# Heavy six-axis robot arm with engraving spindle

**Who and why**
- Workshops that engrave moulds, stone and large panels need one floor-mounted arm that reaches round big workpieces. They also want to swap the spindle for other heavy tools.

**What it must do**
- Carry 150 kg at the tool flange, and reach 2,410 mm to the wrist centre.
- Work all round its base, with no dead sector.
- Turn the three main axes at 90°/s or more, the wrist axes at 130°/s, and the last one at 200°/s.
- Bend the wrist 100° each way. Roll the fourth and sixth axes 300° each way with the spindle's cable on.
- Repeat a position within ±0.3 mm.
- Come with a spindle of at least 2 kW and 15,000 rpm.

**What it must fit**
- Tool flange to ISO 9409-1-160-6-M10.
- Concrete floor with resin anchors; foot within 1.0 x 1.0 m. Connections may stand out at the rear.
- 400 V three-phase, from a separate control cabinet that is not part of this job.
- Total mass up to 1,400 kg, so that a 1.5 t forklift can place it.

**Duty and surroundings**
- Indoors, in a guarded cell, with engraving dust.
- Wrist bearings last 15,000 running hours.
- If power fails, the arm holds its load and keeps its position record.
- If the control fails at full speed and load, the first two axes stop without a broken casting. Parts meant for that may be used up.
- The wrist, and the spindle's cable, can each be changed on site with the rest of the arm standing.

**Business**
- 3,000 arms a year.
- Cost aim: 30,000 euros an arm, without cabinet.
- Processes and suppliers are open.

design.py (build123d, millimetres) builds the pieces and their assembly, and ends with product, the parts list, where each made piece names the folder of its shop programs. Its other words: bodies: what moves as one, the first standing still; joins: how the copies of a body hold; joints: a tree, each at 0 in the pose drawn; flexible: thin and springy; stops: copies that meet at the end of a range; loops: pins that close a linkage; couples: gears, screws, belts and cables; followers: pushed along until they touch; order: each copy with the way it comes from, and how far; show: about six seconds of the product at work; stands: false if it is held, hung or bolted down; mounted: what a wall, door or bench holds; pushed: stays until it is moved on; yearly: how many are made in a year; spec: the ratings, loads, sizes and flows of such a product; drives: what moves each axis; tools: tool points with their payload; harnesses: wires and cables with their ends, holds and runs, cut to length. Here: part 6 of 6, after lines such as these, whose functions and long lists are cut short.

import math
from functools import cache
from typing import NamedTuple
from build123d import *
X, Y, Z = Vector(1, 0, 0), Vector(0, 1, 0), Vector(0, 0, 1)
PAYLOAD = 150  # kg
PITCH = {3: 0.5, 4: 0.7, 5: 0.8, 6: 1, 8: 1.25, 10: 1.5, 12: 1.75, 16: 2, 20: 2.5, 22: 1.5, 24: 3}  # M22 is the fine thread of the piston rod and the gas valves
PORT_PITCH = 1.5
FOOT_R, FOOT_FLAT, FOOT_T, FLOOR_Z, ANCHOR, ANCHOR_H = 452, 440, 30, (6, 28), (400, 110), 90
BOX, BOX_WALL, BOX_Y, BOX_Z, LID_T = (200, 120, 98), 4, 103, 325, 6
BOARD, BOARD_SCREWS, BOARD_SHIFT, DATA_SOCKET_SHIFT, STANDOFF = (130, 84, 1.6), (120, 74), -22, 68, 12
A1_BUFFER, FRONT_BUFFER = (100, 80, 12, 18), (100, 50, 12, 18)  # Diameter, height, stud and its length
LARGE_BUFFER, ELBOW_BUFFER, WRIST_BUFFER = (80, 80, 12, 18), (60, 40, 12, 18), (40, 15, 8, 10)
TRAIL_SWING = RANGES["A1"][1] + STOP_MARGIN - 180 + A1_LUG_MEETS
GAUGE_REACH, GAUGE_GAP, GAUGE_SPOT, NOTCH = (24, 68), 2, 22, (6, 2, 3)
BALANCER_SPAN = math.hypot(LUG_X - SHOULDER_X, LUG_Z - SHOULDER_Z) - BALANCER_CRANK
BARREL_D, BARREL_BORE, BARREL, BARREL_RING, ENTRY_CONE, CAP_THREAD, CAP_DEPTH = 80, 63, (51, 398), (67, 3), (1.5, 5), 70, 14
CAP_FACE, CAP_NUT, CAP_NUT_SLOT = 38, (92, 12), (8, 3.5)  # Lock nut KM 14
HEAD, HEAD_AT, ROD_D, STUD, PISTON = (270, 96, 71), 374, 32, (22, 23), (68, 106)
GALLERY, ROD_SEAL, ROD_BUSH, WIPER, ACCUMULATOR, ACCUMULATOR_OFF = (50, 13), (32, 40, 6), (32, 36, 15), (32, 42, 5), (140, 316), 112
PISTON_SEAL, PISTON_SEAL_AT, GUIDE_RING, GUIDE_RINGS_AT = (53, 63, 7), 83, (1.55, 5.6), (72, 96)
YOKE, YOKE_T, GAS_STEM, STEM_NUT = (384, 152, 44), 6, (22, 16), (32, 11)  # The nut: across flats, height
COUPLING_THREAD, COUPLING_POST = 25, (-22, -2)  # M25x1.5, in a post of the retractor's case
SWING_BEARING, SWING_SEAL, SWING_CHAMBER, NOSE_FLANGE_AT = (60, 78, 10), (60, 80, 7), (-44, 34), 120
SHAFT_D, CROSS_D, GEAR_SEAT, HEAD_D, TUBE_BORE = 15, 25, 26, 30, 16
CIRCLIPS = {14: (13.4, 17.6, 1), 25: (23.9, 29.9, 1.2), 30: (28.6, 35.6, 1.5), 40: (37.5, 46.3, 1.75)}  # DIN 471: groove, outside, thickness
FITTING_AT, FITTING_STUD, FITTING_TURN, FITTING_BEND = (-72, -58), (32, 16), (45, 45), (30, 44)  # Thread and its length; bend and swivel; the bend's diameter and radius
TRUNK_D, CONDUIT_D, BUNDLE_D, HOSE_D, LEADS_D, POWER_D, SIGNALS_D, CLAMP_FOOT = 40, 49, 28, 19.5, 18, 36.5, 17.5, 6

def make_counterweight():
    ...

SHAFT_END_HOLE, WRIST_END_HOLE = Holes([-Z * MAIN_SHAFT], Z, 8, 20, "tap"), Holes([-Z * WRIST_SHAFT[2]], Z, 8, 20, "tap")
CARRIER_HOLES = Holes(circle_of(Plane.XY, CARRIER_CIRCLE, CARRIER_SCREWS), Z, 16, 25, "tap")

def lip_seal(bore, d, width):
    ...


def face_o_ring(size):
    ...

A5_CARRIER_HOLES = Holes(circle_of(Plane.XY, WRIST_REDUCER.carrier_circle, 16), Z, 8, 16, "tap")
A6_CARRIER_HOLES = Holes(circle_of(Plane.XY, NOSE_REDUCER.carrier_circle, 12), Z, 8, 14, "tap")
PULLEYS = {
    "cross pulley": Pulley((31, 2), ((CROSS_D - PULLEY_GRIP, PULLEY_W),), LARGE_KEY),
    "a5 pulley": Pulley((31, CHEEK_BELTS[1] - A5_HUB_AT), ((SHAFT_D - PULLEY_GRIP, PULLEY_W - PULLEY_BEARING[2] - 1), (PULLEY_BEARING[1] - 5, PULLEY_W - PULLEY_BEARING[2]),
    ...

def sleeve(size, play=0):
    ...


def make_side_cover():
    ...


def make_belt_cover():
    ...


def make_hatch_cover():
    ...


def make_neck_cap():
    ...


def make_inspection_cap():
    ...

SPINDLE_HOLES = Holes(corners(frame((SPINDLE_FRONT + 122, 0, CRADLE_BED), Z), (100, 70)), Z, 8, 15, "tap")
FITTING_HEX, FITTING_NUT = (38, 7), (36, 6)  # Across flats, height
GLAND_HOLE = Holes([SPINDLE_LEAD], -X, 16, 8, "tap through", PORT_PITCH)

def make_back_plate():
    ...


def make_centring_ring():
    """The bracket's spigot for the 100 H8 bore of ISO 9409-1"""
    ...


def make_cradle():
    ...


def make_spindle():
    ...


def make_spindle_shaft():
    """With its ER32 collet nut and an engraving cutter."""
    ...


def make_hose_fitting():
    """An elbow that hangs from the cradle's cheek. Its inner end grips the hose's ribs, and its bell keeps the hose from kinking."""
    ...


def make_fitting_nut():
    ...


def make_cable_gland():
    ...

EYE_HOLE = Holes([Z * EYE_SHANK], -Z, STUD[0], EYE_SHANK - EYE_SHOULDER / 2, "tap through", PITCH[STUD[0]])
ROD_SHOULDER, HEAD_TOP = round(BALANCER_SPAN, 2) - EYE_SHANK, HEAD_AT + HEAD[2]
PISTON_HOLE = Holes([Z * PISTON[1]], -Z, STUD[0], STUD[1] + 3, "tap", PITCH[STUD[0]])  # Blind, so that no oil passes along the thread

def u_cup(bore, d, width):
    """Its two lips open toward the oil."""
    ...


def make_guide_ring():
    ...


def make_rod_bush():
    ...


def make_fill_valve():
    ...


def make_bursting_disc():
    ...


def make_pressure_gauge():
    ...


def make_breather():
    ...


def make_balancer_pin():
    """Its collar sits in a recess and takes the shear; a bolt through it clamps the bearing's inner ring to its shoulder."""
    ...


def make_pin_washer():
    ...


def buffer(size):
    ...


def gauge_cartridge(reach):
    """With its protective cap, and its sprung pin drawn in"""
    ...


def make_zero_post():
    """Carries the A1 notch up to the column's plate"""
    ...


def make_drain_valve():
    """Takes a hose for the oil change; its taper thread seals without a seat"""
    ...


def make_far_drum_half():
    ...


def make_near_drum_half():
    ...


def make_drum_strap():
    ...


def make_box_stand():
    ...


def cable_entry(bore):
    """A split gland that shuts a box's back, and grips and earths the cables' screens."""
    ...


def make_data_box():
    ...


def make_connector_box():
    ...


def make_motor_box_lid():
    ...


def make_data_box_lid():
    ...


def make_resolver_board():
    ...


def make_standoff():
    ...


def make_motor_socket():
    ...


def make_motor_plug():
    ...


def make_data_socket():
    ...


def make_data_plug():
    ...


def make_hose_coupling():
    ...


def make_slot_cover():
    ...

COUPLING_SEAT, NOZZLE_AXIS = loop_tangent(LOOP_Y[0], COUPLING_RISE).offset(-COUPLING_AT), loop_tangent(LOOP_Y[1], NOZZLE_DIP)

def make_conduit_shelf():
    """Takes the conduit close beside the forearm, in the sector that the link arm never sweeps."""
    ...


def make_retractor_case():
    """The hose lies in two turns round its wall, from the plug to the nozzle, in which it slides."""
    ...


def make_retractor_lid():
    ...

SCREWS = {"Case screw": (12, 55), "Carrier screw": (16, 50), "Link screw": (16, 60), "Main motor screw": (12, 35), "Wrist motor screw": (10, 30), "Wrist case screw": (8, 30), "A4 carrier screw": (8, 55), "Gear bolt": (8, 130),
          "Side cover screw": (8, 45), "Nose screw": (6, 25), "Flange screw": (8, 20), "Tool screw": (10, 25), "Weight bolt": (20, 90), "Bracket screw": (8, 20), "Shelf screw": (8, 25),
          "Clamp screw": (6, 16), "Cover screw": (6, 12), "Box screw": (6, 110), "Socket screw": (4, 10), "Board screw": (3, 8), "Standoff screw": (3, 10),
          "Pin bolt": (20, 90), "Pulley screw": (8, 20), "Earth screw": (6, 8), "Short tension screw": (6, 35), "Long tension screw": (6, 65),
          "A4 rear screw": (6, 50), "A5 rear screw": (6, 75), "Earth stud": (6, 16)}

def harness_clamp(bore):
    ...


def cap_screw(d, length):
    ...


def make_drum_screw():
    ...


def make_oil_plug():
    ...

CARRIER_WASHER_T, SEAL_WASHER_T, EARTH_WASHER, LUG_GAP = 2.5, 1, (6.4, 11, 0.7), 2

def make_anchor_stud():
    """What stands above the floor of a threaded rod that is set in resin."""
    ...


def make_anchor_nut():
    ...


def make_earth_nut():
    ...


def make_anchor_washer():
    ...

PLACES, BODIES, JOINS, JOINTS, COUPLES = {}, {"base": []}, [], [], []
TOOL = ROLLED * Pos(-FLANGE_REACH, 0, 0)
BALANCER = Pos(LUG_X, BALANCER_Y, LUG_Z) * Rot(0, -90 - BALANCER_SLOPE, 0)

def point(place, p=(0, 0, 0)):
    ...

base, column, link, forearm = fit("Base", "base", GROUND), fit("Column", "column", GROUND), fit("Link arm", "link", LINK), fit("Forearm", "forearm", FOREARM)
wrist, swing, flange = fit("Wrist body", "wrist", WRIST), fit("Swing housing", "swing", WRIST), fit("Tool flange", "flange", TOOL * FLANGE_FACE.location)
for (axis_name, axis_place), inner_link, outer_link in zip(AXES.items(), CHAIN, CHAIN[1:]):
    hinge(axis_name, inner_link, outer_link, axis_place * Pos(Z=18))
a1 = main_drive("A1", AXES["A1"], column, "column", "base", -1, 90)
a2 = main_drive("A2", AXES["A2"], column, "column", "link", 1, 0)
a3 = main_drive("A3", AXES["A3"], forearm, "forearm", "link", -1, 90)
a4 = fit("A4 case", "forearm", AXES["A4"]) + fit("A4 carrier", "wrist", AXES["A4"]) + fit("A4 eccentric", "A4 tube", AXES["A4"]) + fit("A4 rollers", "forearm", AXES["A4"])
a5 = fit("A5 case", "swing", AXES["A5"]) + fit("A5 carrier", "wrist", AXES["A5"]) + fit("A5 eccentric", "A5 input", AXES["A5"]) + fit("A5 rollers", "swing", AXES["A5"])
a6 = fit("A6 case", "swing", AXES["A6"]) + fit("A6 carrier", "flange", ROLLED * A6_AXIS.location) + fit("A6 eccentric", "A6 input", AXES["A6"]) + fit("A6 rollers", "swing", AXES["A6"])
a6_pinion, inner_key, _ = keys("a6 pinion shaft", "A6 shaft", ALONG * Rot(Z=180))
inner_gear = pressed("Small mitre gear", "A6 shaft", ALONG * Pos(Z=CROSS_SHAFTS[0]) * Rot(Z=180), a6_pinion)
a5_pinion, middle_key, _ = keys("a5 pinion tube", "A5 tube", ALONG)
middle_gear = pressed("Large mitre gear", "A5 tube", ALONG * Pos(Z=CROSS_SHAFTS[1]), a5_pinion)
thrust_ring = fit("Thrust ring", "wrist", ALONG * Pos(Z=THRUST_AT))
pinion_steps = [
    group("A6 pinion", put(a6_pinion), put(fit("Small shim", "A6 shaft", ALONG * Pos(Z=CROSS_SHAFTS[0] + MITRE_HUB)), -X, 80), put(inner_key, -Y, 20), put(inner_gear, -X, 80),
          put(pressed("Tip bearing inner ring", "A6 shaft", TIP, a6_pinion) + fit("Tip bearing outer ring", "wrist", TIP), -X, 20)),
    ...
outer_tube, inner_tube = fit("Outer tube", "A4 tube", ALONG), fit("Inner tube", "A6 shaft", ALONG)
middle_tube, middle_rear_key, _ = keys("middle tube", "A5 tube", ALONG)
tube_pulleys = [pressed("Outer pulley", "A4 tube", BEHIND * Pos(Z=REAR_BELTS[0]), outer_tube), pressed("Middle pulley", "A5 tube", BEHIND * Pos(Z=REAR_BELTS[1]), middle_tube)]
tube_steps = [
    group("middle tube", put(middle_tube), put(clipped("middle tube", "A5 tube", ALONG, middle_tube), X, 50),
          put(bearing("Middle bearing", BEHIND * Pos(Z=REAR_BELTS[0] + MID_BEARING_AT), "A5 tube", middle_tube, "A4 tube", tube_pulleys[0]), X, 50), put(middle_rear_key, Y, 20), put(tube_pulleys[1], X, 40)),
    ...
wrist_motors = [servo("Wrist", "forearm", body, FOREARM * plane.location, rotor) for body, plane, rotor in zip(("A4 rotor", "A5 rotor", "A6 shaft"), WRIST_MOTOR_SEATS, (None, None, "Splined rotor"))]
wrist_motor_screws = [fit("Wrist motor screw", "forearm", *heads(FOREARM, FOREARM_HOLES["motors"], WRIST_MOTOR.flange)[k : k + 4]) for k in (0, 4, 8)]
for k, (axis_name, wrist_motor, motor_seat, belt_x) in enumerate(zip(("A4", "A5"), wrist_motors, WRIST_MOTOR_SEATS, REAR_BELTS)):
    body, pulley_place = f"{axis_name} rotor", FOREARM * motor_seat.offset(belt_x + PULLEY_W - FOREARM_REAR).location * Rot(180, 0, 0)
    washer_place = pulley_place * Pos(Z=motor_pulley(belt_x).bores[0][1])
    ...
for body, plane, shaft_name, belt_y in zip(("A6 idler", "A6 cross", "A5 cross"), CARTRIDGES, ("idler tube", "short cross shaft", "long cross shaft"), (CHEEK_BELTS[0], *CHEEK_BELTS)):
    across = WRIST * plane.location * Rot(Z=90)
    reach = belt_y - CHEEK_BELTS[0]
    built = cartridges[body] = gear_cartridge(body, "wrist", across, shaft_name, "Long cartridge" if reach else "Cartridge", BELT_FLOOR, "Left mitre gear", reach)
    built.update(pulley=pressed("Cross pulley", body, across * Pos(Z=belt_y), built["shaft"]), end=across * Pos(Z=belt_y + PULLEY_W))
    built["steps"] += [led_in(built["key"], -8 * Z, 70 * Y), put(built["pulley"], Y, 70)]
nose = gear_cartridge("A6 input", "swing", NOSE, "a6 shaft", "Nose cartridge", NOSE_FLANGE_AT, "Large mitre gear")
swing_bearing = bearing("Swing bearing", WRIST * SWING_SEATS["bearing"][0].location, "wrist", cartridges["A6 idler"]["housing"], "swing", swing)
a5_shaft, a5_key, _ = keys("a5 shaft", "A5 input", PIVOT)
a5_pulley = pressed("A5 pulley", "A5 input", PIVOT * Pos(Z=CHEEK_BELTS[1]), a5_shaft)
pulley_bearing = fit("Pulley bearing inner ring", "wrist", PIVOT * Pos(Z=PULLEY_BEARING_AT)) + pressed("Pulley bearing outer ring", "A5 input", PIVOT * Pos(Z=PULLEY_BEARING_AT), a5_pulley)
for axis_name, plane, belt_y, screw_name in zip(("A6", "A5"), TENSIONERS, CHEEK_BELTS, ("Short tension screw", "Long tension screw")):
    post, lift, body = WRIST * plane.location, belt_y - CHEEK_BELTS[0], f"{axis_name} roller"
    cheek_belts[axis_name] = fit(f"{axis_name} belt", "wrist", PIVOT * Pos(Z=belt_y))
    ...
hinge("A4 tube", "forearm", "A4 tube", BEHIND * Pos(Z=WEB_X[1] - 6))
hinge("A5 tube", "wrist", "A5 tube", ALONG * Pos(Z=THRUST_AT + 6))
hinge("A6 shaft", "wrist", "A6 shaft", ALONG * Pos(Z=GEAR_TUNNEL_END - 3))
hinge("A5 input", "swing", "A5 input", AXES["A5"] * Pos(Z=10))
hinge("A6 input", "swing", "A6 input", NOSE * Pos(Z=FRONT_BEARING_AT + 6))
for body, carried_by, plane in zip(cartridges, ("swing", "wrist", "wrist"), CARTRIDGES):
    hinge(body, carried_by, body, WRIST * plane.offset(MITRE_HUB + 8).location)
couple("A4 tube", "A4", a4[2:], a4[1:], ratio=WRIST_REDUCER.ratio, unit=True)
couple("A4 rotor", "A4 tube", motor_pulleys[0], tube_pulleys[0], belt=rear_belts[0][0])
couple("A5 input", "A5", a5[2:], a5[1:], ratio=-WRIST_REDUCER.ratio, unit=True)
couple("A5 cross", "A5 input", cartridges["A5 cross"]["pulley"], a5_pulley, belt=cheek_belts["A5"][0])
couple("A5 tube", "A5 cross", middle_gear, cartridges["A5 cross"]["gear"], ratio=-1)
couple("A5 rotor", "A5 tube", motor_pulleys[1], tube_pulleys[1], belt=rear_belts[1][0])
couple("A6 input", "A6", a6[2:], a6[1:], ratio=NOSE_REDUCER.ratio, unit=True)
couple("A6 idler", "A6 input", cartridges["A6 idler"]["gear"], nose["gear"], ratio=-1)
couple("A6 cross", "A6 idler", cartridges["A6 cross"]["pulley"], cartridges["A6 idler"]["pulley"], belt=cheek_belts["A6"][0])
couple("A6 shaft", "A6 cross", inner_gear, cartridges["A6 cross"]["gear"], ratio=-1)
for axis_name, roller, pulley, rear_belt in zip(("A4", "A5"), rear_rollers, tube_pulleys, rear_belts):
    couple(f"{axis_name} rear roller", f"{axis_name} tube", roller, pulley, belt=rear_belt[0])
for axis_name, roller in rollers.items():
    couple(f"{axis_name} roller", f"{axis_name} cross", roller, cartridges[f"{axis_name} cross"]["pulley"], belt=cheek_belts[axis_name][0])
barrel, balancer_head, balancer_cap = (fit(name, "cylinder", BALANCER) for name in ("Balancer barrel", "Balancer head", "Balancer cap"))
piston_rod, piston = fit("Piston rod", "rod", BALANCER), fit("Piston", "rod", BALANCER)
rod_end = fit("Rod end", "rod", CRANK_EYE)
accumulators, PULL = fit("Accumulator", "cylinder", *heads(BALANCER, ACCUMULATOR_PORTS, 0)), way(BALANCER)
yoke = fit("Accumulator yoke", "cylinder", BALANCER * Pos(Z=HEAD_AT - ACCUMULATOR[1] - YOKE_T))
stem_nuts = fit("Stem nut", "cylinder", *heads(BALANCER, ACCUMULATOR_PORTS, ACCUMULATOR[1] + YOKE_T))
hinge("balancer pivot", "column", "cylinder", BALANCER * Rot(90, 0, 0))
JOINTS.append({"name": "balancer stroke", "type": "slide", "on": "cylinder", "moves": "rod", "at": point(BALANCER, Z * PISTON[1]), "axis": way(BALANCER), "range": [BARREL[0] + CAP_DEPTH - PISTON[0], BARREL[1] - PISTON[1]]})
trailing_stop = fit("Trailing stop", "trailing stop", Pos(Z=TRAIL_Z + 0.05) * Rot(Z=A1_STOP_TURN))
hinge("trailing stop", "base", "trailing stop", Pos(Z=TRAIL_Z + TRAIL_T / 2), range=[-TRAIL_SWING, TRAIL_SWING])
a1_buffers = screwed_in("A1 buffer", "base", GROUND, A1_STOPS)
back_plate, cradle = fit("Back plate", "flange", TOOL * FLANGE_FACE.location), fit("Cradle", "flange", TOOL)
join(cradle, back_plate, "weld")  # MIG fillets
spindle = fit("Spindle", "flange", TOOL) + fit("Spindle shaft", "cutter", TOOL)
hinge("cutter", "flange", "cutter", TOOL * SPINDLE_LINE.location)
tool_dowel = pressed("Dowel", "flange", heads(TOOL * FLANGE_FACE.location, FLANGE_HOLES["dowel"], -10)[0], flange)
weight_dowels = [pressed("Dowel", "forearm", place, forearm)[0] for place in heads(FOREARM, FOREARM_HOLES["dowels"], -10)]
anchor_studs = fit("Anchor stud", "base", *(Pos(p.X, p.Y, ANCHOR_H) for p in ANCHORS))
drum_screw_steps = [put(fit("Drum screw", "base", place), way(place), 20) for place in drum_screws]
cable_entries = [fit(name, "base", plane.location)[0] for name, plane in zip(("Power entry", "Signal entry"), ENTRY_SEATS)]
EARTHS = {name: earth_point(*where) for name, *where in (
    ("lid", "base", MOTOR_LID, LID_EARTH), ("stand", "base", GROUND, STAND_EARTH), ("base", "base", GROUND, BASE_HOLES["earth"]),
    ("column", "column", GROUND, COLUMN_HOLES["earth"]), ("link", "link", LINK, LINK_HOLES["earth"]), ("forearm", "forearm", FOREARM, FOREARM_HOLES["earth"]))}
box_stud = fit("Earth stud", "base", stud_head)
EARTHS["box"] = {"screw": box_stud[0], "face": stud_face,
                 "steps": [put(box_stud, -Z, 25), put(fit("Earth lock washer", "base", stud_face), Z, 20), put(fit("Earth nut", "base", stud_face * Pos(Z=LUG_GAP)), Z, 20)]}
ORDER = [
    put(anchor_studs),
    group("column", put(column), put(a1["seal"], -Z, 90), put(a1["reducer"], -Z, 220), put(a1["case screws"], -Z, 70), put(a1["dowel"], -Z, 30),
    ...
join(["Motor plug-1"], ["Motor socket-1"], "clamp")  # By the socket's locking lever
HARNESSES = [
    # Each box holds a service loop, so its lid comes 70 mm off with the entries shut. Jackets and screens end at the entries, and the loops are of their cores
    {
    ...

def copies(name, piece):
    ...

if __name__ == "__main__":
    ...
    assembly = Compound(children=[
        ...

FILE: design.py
        PLACES["Large buffer"][0] * buffer(LARGE_BUFFER),  # Large buffer-1
        PLACES["Back plate"][0] * make_back_plate(),  # Back plate-1
        PLACES["Cradle"][0] * make_cradle(),  # Cradle-1
        PLACES["Hose fitting"][0] * make_hose_fitting(),  # Hose fitting-1
        PLACES["Fitting nut"][0] * make_fitting_nut(),  # Fitting nut-1
        PLACES["Spindle"][0] * make_spindle(),  # Spindle-1
        PLACES["Spindle shaft"][0] * make_spindle_shaft(),  # Spindle shaft-1
        *copies("Anchor stud", make_anchor_stud()),  # Anchor stud
        *copies("Drum screw", make_drum_screw()),  # Drum screw
        PLACES["Power entry"][0] * cable_entry(POWER_D),  # Power entry-1
        PLACES["Signal entry"][0] * cable_entry(SIGNALS_D),  # Signal entry-1
        *copies("Earth screw", cap_screw(*SCREWS["Earth screw"])),  # Earth screw
        *copies("Earth lock washer", sleeve(EARTH_WASHER)),  # Earth lock washer
        *copies("Oil plug", make_oil_plug()),  # Oil plug
        *copies("Trunk clamp", harness_clamp(TRUNK_D)),  # Trunk clamp
        *copies("Clamp screw", cap_screw(*SCREWS["Clamp screw"])),  # Clamp screw
        *copies("Conduit clamp", harness_clamp(CONDUIT_D)),  # Conduit clamp
        PLACES["Drain valve"][0] * make_drain_valve(),  # Drain valve-1
        *copies("Anchor washer", make_anchor_washer()),  # Anchor washer
        *copies("Anchor nut", make_anchor_nut()),  # Anchor nut
        *copies("Long gauge", gauge_cartridge(GAUGE_REACH[1])),  # Long gauge
        *copies("Elbow buffer", buffer(ELBOW_BUFFER)),  # Elbow buffer
        *copies("Nose screw", cap_screw(*SCREWS["Nose screw"])),  # Nose screw
        *copies("Flange screw", cap_screw(*SCREWS["Flange screw"])),  # Flange screw
        *copies("Wrist case screw", cap_screw(*SCREWS["Wrist case screw"])),  # Wrist case screw
        PLACES["Swing seal"][0] * lip_seal(*SWING_SEAL),  # Swing seal-1
        *copies("Short gauge", gauge_cartridge(GAUGE_REACH[0])),  # Short gauge
        *copies("Wrist buffer", buffer(WRIST_BUFFER)),  # Wrist buffer
        *copies("A4 carrier screw", cap_screw(*SCREWS["A4 carrier screw"])),  # A4 carrier screw
        PLACES["Side cover"][0] * make_side_cover(),  # Side cover-1
        *copies("Side cover screw", cap_screw(*SCREWS["Side cover screw"])),  # Side cover screw
        PLACES["Belt cover"][0] * make_belt_cover(),  # Belt cover-1
        PLACES["Neck cap"][0] * make_neck_cap(),  # Neck cap-1
        *copies("Wrist motor screw", cap_screw(*SCREWS["Wrist motor screw"])),  # Wrist motor screw
        PLACES["Counterweight"][0] * make_counterweight(),  # Counterweight-1
        *copies("Weight washer", make_pin_washer()),  # Weight washer
        *copies("Weight bolt", cap_screw(*SCREWS["Weight bolt"])),  # Weight bolt
        *copies("Inspection cap", make_inspection_cap()),  # Inspection cap
        PLACES["Conduit shelf"][0] * make_conduit_shelf(),  # Conduit shelf-1
        *copies("Shelf screw", cap_screw(*SCREWS["Shelf screw"])),  # Shelf screw
        *copies("Bracket screw", cap_screw(*SCREWS["Bracket screw"])),  # Bracket screw
        *copies("Bundle clamp", harness_clamp(BUNDLE_D)),  # Bundle clamp
        PLACES["Lead clamp"][0] * harness_clamp(LEADS_D),  # Lead clamp-1
        PLACES["Hose coupling"][0] * make_hose_coupling(),  # Hose coupling-1
        PLACES["Retractor case"][0] * make_retractor_case(),  # Retractor case-1
        PLACES["Retractor lid"][0] * make_retractor_lid(),  # Retractor lid-1
        PLACES["Centring ring"][0] * make_centring_ring(),  # Centring ring-1
        *copies("Tool screw", cap_screw(*SCREWS["Tool screw"])),  # Tool screw
        PLACES["Cable gland"][0] * make_cable_gland(),  # Cable gland-1
        PLACES["Piston seal"][0] * u_cup(*PISTON_SEAL),  # Piston seal-1
        *copies("Guide ring", make_guide_ring()),  # Guide ring
        PLACES["Barrel O-ring"][0] * face_o_ring(BARREL_RING),  # Barrel O-ring-1
        PLACES["Rod seal"][0] * u_cup(*ROD_SEAL),  # Rod seal-1
        PLACES["Rod bush"][0] * make_rod_bush(),  # Rod bush-1
        PLACES["Wiper"][0] * lip_seal(*WIPER),  # Wiper-1
        PLACES["Breather"][0] * make_breather(),  # Breather-1
        PLACES["Fill valve"][0] * make_fill_valve(),  # Fill valve-1
        PLACES["Bursting disc"][0] * make_bursting_disc(),  # Bursting disc-1
        PLACES["Pressure gauge"][0] * make_pressure_gauge(),  # Pressure gauge-1
        *copies("Balancer pin", make_balancer_pin()),  # Balancer pin
        *copies("Pin washer", make_pin_washer()),  # Pin washer
        *copies("Pin bolt", cap_screw(*SCREWS["Pin bolt"])),  # Pin bolt
        PLACES["Box stand"][0] * make_box_stand(),  # Box stand-1
        PLACES["Connector box"][0] * make_connector_box(),  # Connector box-1
        PLACES["Data box"][0] * make_data_box(),  # Data box-1
        PLACES["Earth stud"][0] * cap_screw(*SCREWS["Earth stud"]),  # Earth stud-1
        PLACES["Earth nut"][0] * make_earth_nut(),  # Earth nut-1
        PLACES["Motor box lid"][0] * make_motor_box_lid(),  # Motor box lid-1
        PLACES["Motor socket"][0] * make_motor_socket(),  # Motor socket-1
        *copies("Socket screw", cap_screw(*SCREWS["Socket screw"])),  # Socket screw
        PLACES["Data box lid"][0] * make_data_box_lid(),  # Data box lid-1
        PLACES["Data socket"][0] * make_data_socket(),  # Data socket-1
        *copies("Standoff", make_standoff()),  # Standoff
        *copies("Standoff screw", cap_screw(*SCREWS["Standoff screw"])),  # Standoff screw
        PLACES["Resolver board"][0] * make_resolver_board(),  # Resolver board-1
        *copies("Board screw", cap_screw(*SCREWS["Board screw"])),  # Board screw
        *copies("Box screw", cap_screw(*SCREWS["Box screw"])),  # Box screw
        *copies("Hatch cover", make_hatch_cover()),  # Hatch cover
        PLACES["Far drum half"][0] * make_far_drum_half(),  # Far drum half-1
        *copies("Drum strap", make_drum_strap()),  # Drum strap
        PLACES["Near drum half"][0] * make_near_drum_half(),  # Near drum half-1
        PLACES["Slot cover"][0] * make_slot_cover(),  # Slot cover-1
        PLACES["Zero post"][0] * make_zero_post(),  # Zero post-1
        PLACES["Hose plug"][0] * make_data_plug(),  # Hose plug-1
        PLACES["Motor plug"][0] * make_motor_plug(),  # Motor plug-1
        PLACES["Data plug"][0] * make_data_plug(),  # Data plug-1
    ])

ORANGE, BLACK, GREY = "#cf5f32 paint", "#1e2128 paint", "#54575d paint"
IRON, ALLOY, BAR_ALLOY, SHEET_ALLOY = "ductile iron", "aluminium A356", "aluminium 6061-T6", "aluminium 5052-H32"
TEMPERED, SHAFTING, PLATE, STRUCTURAL, WEAR_PLATE = "alloy steel 42CrMo4", "steel C45", "mild steel S235", "structural steel S355", "wear steel 450 HB"
MAIN_SERVO = "AC servomotor 190 mm, 400 V 4.7 kW 3100 rpm, 22 Nm standstill 14 A, 65 Nm peak, with 24 V 50 Nm brake, resolver and winding sensor"
WRIST_SERVO = "AC servomotor 146 mm, 400 V 2.2 kW 3000 rpm, 8 Nm standstill 5.5 A, 22 Nm peak, with 24 V brake, resolver and winding sensor"
# The main bearings of A1 carry a tilting moment of 10,200 Nm at full reach, and 18,400 Nm with A2 at its peak
MAIN_GEAR = "two-stage cycloidal reducer 185:1, 4400 Nm rated, with tapered roller main bearings for 13000 Nm of tilt (26000 Nm momentary), seals and input gear"
A4_GEAR, A5_GEAR, A6_GEAR = (f"{kind} with crossed-roller bearing, sealed" for kind in ("hollow-shaft cycloidal reducer 119:1, 780 Nm,", "flat cycloidal reducer 119:1, 780 Nm,", "flat cycloidal reducer 75:1, 410 Nm,"))
MITRE_GEAR = "Zerol mitre gear m3 z18, case-hardened with ground teeth"
RETRACTOR_UNIT = "dress pack retraction box for 19.5 mm conduit, with return spring, M25 port and lid, 750 mm pull-out at 15 to 45 N"
SPINDLE_UNIT = "air-cooled spindle motor 400 V 2.2 kW 18000 rpm, ER32 collet with engraving cutter"


def thread(d, start, end, male=False, pitch=None):
    return {"male": male, "d": d, "pitch": pitch or PITCH[d], "from": start if isinstance(start, Vector) else Z * start, "to": end if isinstance(end, Vector) else Z * end}


def tapped(*patterns):
    return [thread(h.d, p, p + h.way * h.depth, pitch=h.pitch) for h in patterns for p in h.at]


def made(material, finish, *names, **more):
    return {name: {"folder": name.lower().replace(" ", "_"), "material": material, "finish": finish, **more} for name in names}


def bought(name, sold_as, finish, material, grams, **more):
    return {name: {"bought": sold_as, "finish": finish, "material": material, "grams": grams, **more}}


def port_part(name, sold_as, grams):
    return bought(name, f"{sold_as}, sealed M12x1.5 stud", "zinc steel", "steel", grams, threads=[thread(12, 0, -10, True, PORT_PITCH)])


def unit(sold_as, grams):
    return {name: {"bought": sold_as, "finish": "steel", "material": "steel", "grams": g} for name, g in grams.items()}


def ball_bearing(name, sold_as, grams):
    return unit(sold_as, {f"{name} inner ring": round(0.35 * grams), f"{name} outer ring": round(0.65 * grams)})


def drive(joint, motor, rated, peak, speed, **more):
    return {"joint": joint, "by": motor[:2], "rated": rated, "peak": peak, "speed": speed, "brake": True, **more}


M23_THREAD = thread(23, 6, 18, True, 1)
product = {
    "name": "Six-axis heavy payload robot arm with engraving spindle",
    "yearly": 3000,
    "pieces": {
        **made(IRON, ORANGE, "Base", "Column"),
        **made(ALLOY, ORANGE, "Link arm", "Forearm", "Wrist body", "Swing housing"),
        **made("cast iron", GREY, "Counterweight"),
        **made(BAR_ALLOY, ORANGE, "Side cover"),
        **made(SHEET_ALLOY, ORANGE, "Belt cover", "Hatch cover"),
        **made(PLATE, ORANGE, "Slot cover"),
        **made(PLATE, BLACK, "Far drum half", "Near drum half", "Drum strap", "Back plate", "Cradle", "Zero post", "Conduit shelf"),
        **made(STRUCTURAL, "blackened steel", "Belt disc", "Bearing retainer"),
        **made("aluminium 6063-T6", BLACK, "Connector box", "Data box"),
        **made(SHEET_ALLOY, GREY, "Motor box lid", "Data box lid"),
        **made("FR4", "green plastic", "Resolver board"),
        **made(SHAFTING, "steel", "Outer tube", "Middle tube", "Inner tube", "A5 shaft"),
        **made(TEMPERED, "steel", "A5 pinion tube", "A6 pinion shaft", "Idler tube", "Short cross shaft", "Long cross shaft", "A6 shaft"),
        **made("aluminium 7075-T6", "aluminium", *(name.capitalize() for name in PULLEYS)),
        **made(TEMPERED, "blackened steel", "Cartridge", "Nose cartridge", "Thrust ring", "Tension eccentric", "Tool flange", "Centring ring", "Balancer pin",
               "Trailing stop", "Long cartridge", "Pulley bridge"),
        **made(STRUCTURAL, BLACK, "Box stand", "Accumulator yoke"),
        **made(WEAR_PLATE, "blackened steel", "Pressure ring"),
        **made(STRUCTURAL, BLACK, "Balancer head", threads=[thread(BARREL_D, HEAD_AT, BARREL[1], pitch=2)]),
        **made(STRUCTURAL, BLACK, "Balancer barrel", threads=[thread(CAP_THREAD, BARREL[0], BARREL[0] + CAP_DEPTH, pitch=2), thread(BARREL_D, HEAD_AT, BARREL[1], True, 2)]),
        **made(TEMPERED, "blackened steel", "Balancer cap", threads=[thread(CAP_THREAD, BARREL[0] - CAP_NUT[1], BARREL[0] + CAP_DEPTH, True, 2)]),
        **made(TEMPERED, "blackened steel", "Rod end", threads=tapped(EYE_HOLE)),
        **made(TEMPERED, "chrome", "Piston rod", threads=[thread(STUD[0], PISTON[1] - STUD[1], PISTON[1] - 3, True), thread(STUD[0], ROD_SHOULDER + 3, ROD_SHOULDER + STUD[1], True)]),
        **made(STRUCTURAL, "steel", "Piston", threads=tapped(PISTON_HOLE)),
        **bought("Main motor", MAIN_SERVO, "#2b2f38 paint", "aluminium", 6200),
        **bought("Main stator", MAIN_SERVO, "copper", "copper", 7400),
        **bought("Main rotor", MAIN_SERVO, "steel", "steel", 5200, threads=tapped(SHAFT_END_HOLE)),
        **unit(MAIN_SERVO, {"Main brake": 4600, "Main resolver": 200, "Main motor bearing": 200}),
        **bought("Wrist motor", WRIST_SERVO, BLACK, "aluminium", 3400),
        **bought("Wrist stator", WRIST_SERVO, "copper", "copper", 2600),
        **bought("Wrist rotor", WRIST_SERVO, "steel", "steel", 2400, threads=tapped(WRIST_END_HOLE)),
        **unit(WRIST_SERVO, {"Splined rotor": 2400, "Wrist brake": 1000, "Wrist resolver": 200, "Wrist motor bearing": 200}),
        **unit(MAIN_GEAR, {"Reducer case": 15500, "Main bearing": 2400, "Cycloid disc": 6600, "Crankshaft": 2600, "Input gear": 950}),
        **bought("Reducer carrier", MAIN_GEAR, "steel", "steel", 22000, threads=tapped(CARRIER_HOLES)),
        **bought("Output seal", MAIN_GEAR, "black rubber", "rubber NBR", 150),
        **bought("Case O-ring", MAIN_GEAR, "black rubber", "rubber NBR", 9),
        **bought("Port O-ring", MAIN_GEAR, "black rubber", "rubber NBR", 0.2),
        **unit(A4_GEAR, {"A4 carrier": 4800, "A4 eccentric": 700, "A4 rollers": 420}),
        **bought("A4 case", A4_GEAR, ORANGE, "steel", 4000),
        **unit(A5_GEAR, {"A5 eccentric": 350, "A5 rollers": 420}),
        **bought("A5 case", A5_GEAR, ORANGE, "steel", 4000),
        **bought("A5 carrier", A5_GEAR, "steel", "steel", 5600, threads=tapped(A5_CARRIER_HOLES)),
        **unit(A6_GEAR, {"A6 eccentric": 270, "A6 rollers": 330}),
        **bought("A6 case", A6_GEAR, ORANGE, "steel", 2500),
        **bought("A6 carrier", A6_GEAR, "steel", "steel", 2800, threads=tapped(A6_CARRIER_HOLES)),
        **bought("Spindle", SPINDLE_UNIT, "aluminium", "aluminium", 7000, threads=tapped(SPINDLE_HOLES, GLAND_HOLE)),
        **unit(SPINDLE_UNIT, {"Spindle shaft": 2600}),
        **ball_bearing("Tube bearing", "ball bearing 6908-2RS C3 40x62x12", 112),
        **ball_bearing("Middle bearing", "ball bearing 6906-2RS C3 30x47x9", 50),
        **ball_bearing("Swing bearing", "ball bearing 6812 C3 60x78x10", 104),
        **ball_bearing("Cartridge bearing", "ball bearing 6005-2RS C3 25x47x12", 80),
        **ball_bearing("Thrust bearing", "double-row angular contact ball bearing 3005-2RS 25x47x16", 100),
        **ball_bearing("Small bearing", "ball bearing 6902-2RS C3 15x28x7", 17),
        **ball_bearing("Pulley bearing", "ball bearing 6202-2RS C3 15x35x11", 45),
        **ball_bearing("Tip bearing", "ball bearing 6901 12x24x6", 11),
        **ball_bearing("Roller bearing", "ball bearing 63004-2RS 20x42x16", 86),
        **bought("Small mitre gear", f"{MITRE_GEAR}, right-hand, bore {SHAFT_D} with keyway", "steel", "steel", 200),
        **bought("Large mitre gear", f"{MITRE_GEAR}, right-hand, bore {GEAR_SEAT} with keyway", "steel", "steel", 145),
        **bought("Left mitre gear", f"{MITRE_GEAR}, left-hand, bore {GEAR_SEAT} with keyway", "steel", "steel", 145),
        **bought("Shim", "shim ring DIN 988 25x35, 0.3 to 0.7 thick as chosen", "steel", "steel", 1.8),
        **bought("Front shim", "shim ring DIN 988 26x37, 0.3 to 0.7 thick as chosen", "steel", "steel", 2.1),
        **bought("Tip spring", "bearing preload wave washer 19x23.5x0.25, 2.5 high when free, 30 N at 1.5", "blackened steel", "spring steel", 0.3, flexible=True),
        **bought("Small shim", "shim ring DIN 988 15x21, 0.3 to 0.7 thick as chosen", "steel", "steel", 0.7),
        **bought("Seal sleeve", "hardened and ground inner ring LR 25x30x12.5", "steel", "steel", 20),
        **bought("Bearing spacer", "hardened and ground inner ring IR 25x30x30", "steel", "steel", 50),
        **bought("Shaft seal", "radial shaft seal 30x42x7 FKM", "black rubber", "rubber FKM", 8),
        **bought("Swing seal", "radial shaft seal 60x80x7 FKM", "black rubber", "rubber FKM", 22),
        **bought("Bore seal", "radial shaft seal 15x23x3 FKM", "black rubber", "rubber FKM", 1.3),
        **{name: {"bought": f"ORING {size}", "material": "rubber NBR"} for name, size in (("Cartridge O-ring", "56.4x2"), ("Thrust O-ring", "76.4x2"), ("Barrel O-ring", "67x3"))},
        **bought("Small key", "parallel key DIN 6885-3 A 5x3x16", "steel", "steel", 1.8),
        **bought("Large key", "parallel key DIN 6885-3 A 8x5x16", "steel", "steel", 4.4),
        **{f"Circlip {size}": {"bought": f"circlip DIN 471 {size}x{t}", "finish": "blackened steel", "material": "spring steel", "grams": grams, "flexible": True}
           for (size, (_, _, t)), grams in zip(CIRCLIPS.items(), (0.6, 1.9, 3.3, 6))},
        **bought("End washer", "washer DIN 440 R9, 9x28x3", "zinc steel", "steel", 13),
        **bought("Motor belt", "toothed belt HTD 536-8M-15", "black rubber", "rubber CR", 45),
        **bought("A6 belt", "toothed belt HTD 520-8M-15", "black rubber", "rubber CR", 45),
        **bought("A5 belt", "toothed belt HTD 688-8M-15", "black rubber", "rubber CR", 60),
        **bought("Tension spacer", "steel spacer sleeve 20x6.6x30", "blackened steel", "steel", 66),
        **bought("A4 rear spacer", "steel spacer sleeve 18x6.6x10", "blackened steel", "steel", 17),
        **bought("A5 rear spacer", "steel spacer sleeve 18x6.6x34", "blackened steel", "steel", 58),
        **bought("Carrier washer", "washer ISO 7092 16, 300 HV", "blackened steel", "steel", 8),
        **bought("Pin washer", "hardened washer EN 14399-6 20", "blackened steel", "steel", 23),
        **bought("Weight washer", "hardened washer EN 14399-6 20", ORANGE, "steel", 23),
        **bought("Earth lock washer", "serrated lock washer DIN 6798 A 6.4", "zinc steel", "steel", 0.4),
        **bought("Seal washer", "bonded seal washer 8.7x14x1", "zinc steel", "steel", 1),
        **bought("Rod bush", "wrapped PTFE-lined bush 32x36x15", "bronze", "bronze", 26),
        **port_part("Fill valve", "test coupling M16x2 with check valve and cap, 630 bar", 70),
        **port_part("Bursting disc", "bursting disc plug, 210 bar", 35),
        **port_part("Pressure gauge", "glycerine-filled pressure gauge 50 mm, 0 to 160 bar", 150),
        **bought("Drain valve", "oil drain valve with hose nipple and cap, M12x1.5 taper, coated with sealant", "zinc steel", "steel", 45, threads=[thread(12, 0, -10, True, PORT_PITCH)]),
        **port_part("Short gauge", f"mastering gauge cartridge with sprung pin and cap, {GAUGE_REACH[0]} mm", 45),
        **port_part("Long gauge", f"mastering gauge cartridge with sprung pin and cap, {GAUGE_REACH[1]} mm", 70),
        **bought("Breather", "sintered breather plug M8", "brass", "brass", 6, threads=[thread(8, 0, -6, True)]),
        **bought("Power entry", "split EMC cable entry, IP65, for eight cables", "nickel", "aluminium", 90),
        **bought("Signal entry", "split EMC cable entry, IP65, for six cables", "nickel", "aluminium", 80),
        "Cable gland": {"bought": "GLAND M16"},
        **bought("Input seal", "radial shaft seal 40x55x7 FKM", "black rubber", "rubber FKM", 13),
        **bought("Rod seal", "hydraulic rod seal, polyurethane U-cup 32x40x6, 400 bar", "black rubber", "TPU", 3),
        **bought("Wiper", "rod wiper 32x42x5, polyurethane in a steel case", "black rubber", "TPU", 6),
        **bought("Piston seal", "hydraulic piston seal, polyurethane U-cup 63x53x7, 400 bar", "black rubber", "TPU", 7),
        **bought("Guide ring", "split piston guide ring 63x5.6x1.55, bronze-filled PTFE", "brown plastic", "PTFE", 5, flexible=True),
        **bought("Stem nut", "thin hexagon nut ISO 8675 M22x1.5", "zinc steel", "steel", 45, threads=[thread(GAS_STEM[0], 0, STEM_NUT[1])]),
        **ball_bearing("Eye bearing", "sealed spherical roller bearing BS2-2206-2RS 30x62x25, greased for life", 340),
        **bought("Eye circlip", "circlip DIN 472 62x2", "blackened steel", "spring steel", 11, flexible=True),
        **bought("Cap nut", "slotted lock nut DIN 981 KM 14, M70x2", "steel", "steel", 240, threads=[thread(CAP_THREAD, 0, CAP_NUT[1], pitch=2)]),
        **bought("Accumulator", "bladder accumulator 2.5 l, 330 bar, sealed M20x1.5 port, M22x1.5 gas valve", "#6a6b6e paint", "steel", 8400,
                 threads=[thread(20, 0, -14, True, PORT_PITCH), thread(GAS_STEM[0], ACCUMULATOR[1], ACCUMULATOR[1] + YOKE_T + GAS_STEM[1], True)]),
        **{name: {"bought": f"polyurethane buffer {d}x{h} on a steel plate with M{stud_d} stud", "finish": "black rubber", "material": "TPU", "grams": grams, "threads": [thread(stud_d, 0, -length, True)]}
           for name, (d, h, stud_d, length), grams in (("A1 buffer", A1_BUFFER, 980), ("Front buffer", FRONT_BUFFER, 700), ("Large buffer", LARGE_BUFFER, 590),
                                                       ("Elbow buffer", ELBOW_BUFFER, 200), ("Wrist buffer", WRIST_BUFFER, 42))},
        **bought("Oil plug", "taper plug DIN 906 M12x1.5, coated with sealant", "zinc steel", "steel", 7, threads=[thread(12, 1, -9, True, PORT_PITCH)]),
        **bought("Neck cap", "sealing cap NBR for a 62 mm bore", "black rubber", "rubber NBR", 25),
        **bought("Key cap", "sealing cap NBR for an 18 mm bore", "black rubber", "rubber NBR", 3),
        **bought("Inspection cap", "sealing cap NBR for a 90 mm bore", "#7d7973 plastic", "rubber NBR", 42),
        **bought("Trunk clamp", "hinged cable clamp 40 mm", "black plastic", "PA6", 36),
        **bought("Conduit clamp", "hinged conduit clamp 49 mm", "black plastic", "PA6", 45),
        **bought("Bundle clamp", "hinged cable clamp 28 mm", "black plastic", "PA6", 25),
        **bought("Lead clamp", "hinged cable clamp 18 mm", "black plastic", "PA6", 18),
        **bought("Retractor case", RETRACTOR_UNIT, "black plastic", "PA6", 900, threads=[thread(COUPLING_THREAD, *(COUPLING_SEAT.offset(z).origin for z in COUPLING_POST), pitch=PORT_PITCH)]),
        **bought("Retractor lid", RETRACTOR_UNIT, "black plastic", "PA6", 260),
        **bought("Hose coupling", "M23 power bulkhead coupling, 6 poles 630 V, M25x1.5", "nickel", "brass", 110, threads=[thread(COUPLING_THREAD, COUPLING_POST[0], 4, True, PORT_PITCH), M23_THREAD]),
        **bought("Hose fitting", "45 degree conduit elbow M32x1.5 with bell mouth, for 19.5 mm", "black plastic", "PA6", 58, threads=[thread(FITTING_STUD[0], 0, -FITTING_STUD[1], True, PORT_PITCH)]),
        **bought("Fitting nut", "gland lock nut M32x1.5", "nickel", "brass", 18, threads=[thread(FITTING_STUD[0], 0, FITTING_NUT[1], pitch=PORT_PITCH)]),
        **bought("Hose plug", "M23 power plug with conduit adapter, 6 poles 630 V", "black plastic", "brass", 110, threads=[{**M23_THREAD, "male": False}]),
        **bought("Motor socket", "heavy-duty bulkhead connector with locking clip, 40 poles 16 A 500 V", "grey paint", "aluminium", 220),
        **bought("Motor plug", "heavy-duty high hood with M40 side entry and EMC gland for 19 to 28 mm, 40 poles 16 A 500 V and earth", "grey paint", "aluminium", 520),
        **bought("Data socket", "M23 panel socket, 12 poles, M20x1.5", "nickel", "brass", 45, threads=[thread(20, 0, -LID_T - 6, True, 1.5), M23_THREAD]),
        **bought("Data plug", "M23 cable plug, 12 poles", "nickel", "brass", 90, threads=[{**M23_THREAD, "male": False}]),
        **bought("Standoff", "hexagon spacer M3, tapped through", "brass", "brass", 2, threads=[thread(3, 0, STANDOFF)]),
        "Anchor stud": {"bought": f"ROD M24x{ANCHOR_H}"},
        "Anchor nut": {"bought": "ISO4032 M24"},
        "Earth nut": {"bought": "ISO4032 M6"},
        "Anchor washer": {"bought": "ISO7089 M24"},
        "Dowel": {"bought": "ISO2338 10x20"},
        "Drum screw": {"bought": "ISO7380 M6x10"},
        "Cartridge screw": {"bought": "ISO10642 M4x12"},
        "Disc screw": {"bought": "ISO10642 M6x16"},

        **{name: {"bought": f"ISO4762 M{d}x{length}", **({"finish": ORANGE} if name in ("Wrist case screw", "Side cover screw", "Weight bolt") else {})} for name, (d, length) in SCREWS.items()},
    },
    "bodies": BODIES,
    "joins": JOINS,
    "joints": JOINTS,
    "couples": COUPLES,
    "loops": [{"between": ["rod", "link"], "at": point(BALANCER, Z * BALANCER_SPAN), "axis": Y}],
    "followers": [{"joint": "trailing stop", "between": trailing_stop + column, "pushed": True}],
    "stops": [
        *({"joint": "trailing stop", "at": s * TRAIL_SWING, "between": trailing_stop + step["put"]} for s, step in zip((1, -1), a1_buffers)),
        {"joint": "balancer stroke", "at": BARREL[0] + CAP_DEPTH - PISTON[0], "between": piston + balancer_cap},
        {"joint": "balancer stroke", "at": BARREL[1] - PISTON[1], "between": piston + balancer_head},
    ],
    # Motor torque x ratio x 0.86 on the main axes and 0.8 in the wrist, or the reducer's rating (2.5 times that at peak) if that is less.
    # With the balancer, A2 holds 2,100 Nm at full reach; without it, 7,300 Nm, which is over rated and under peak.
    # The A6 motor turns with A5 as well as with A4
    "drives": [
        drive("A1", a1["motor"], 3500, 10300, 100), drive("A2", a2["motor"], 3500, 10300, 100), drive("A3", a3["motor"], 3500, 10300, 100),
        drive("A4", wrist_motors[0], 760, 1950, 150), drive("A5", wrist_motors[1], 760, 1950, 150, **{"with": "A4"}), drive("A6", wrist_motors[2], 410, 1020, 240, **{"with": "A4"}),
        drive("cutter", spindle, 1.2, 2, 108000, brake=False),
    ],
    "tools": [{"on": flange[0], "at": point(TOOL), "payload_kg": PAYLOAD}],
    "harnesses": HARNESSES,
    "order": ORDER,
    "show": [
        {"move": {"A1": -95, "A2": 8, "A3": 24, "A5": -58, "A6": -145}, "seconds": 1.5},
        {"move": {"A2": 20, "A3": 24, "A5": -46, "cutter": 1440}, "seconds": 0.8},
        {"move": {"A1": -75, "A6": -125, "cutter": 4320}, "seconds": 1, "steady": True},
        {"move": {"A2": 5, "A3": 43.5, "A5": -41.5, "cutter": 7200}, "seconds": 0.8, "steady": True},
        {"move": {"A1": 30, "A2": -28, "A3": 15, "A4": 90, "A5": 60, "A6": 90}, "seconds": 1.8},
        {"move": {"A1": 0, "A2": 0, "A3": 0, "A4": 0, "A5": 0, "A6": 0}, "seconds": 1.1},
    ],
    # It is anchored to the floor, and works in a guarded cell: its joints and its cutter are open
    "stands": False,
    "mounted": base + anchor_studs,
    "spec": {"grams": 1140000, "volts": 400, "mates": [[flange[0], "PCD 160"]],
             "loads": [{"on": flange[0], "newtons": round(9.81 * PAYLOAD), "way": -Z, "at": point(TOOL)}, {"in": barrel[0], "bar": 120}]},
}
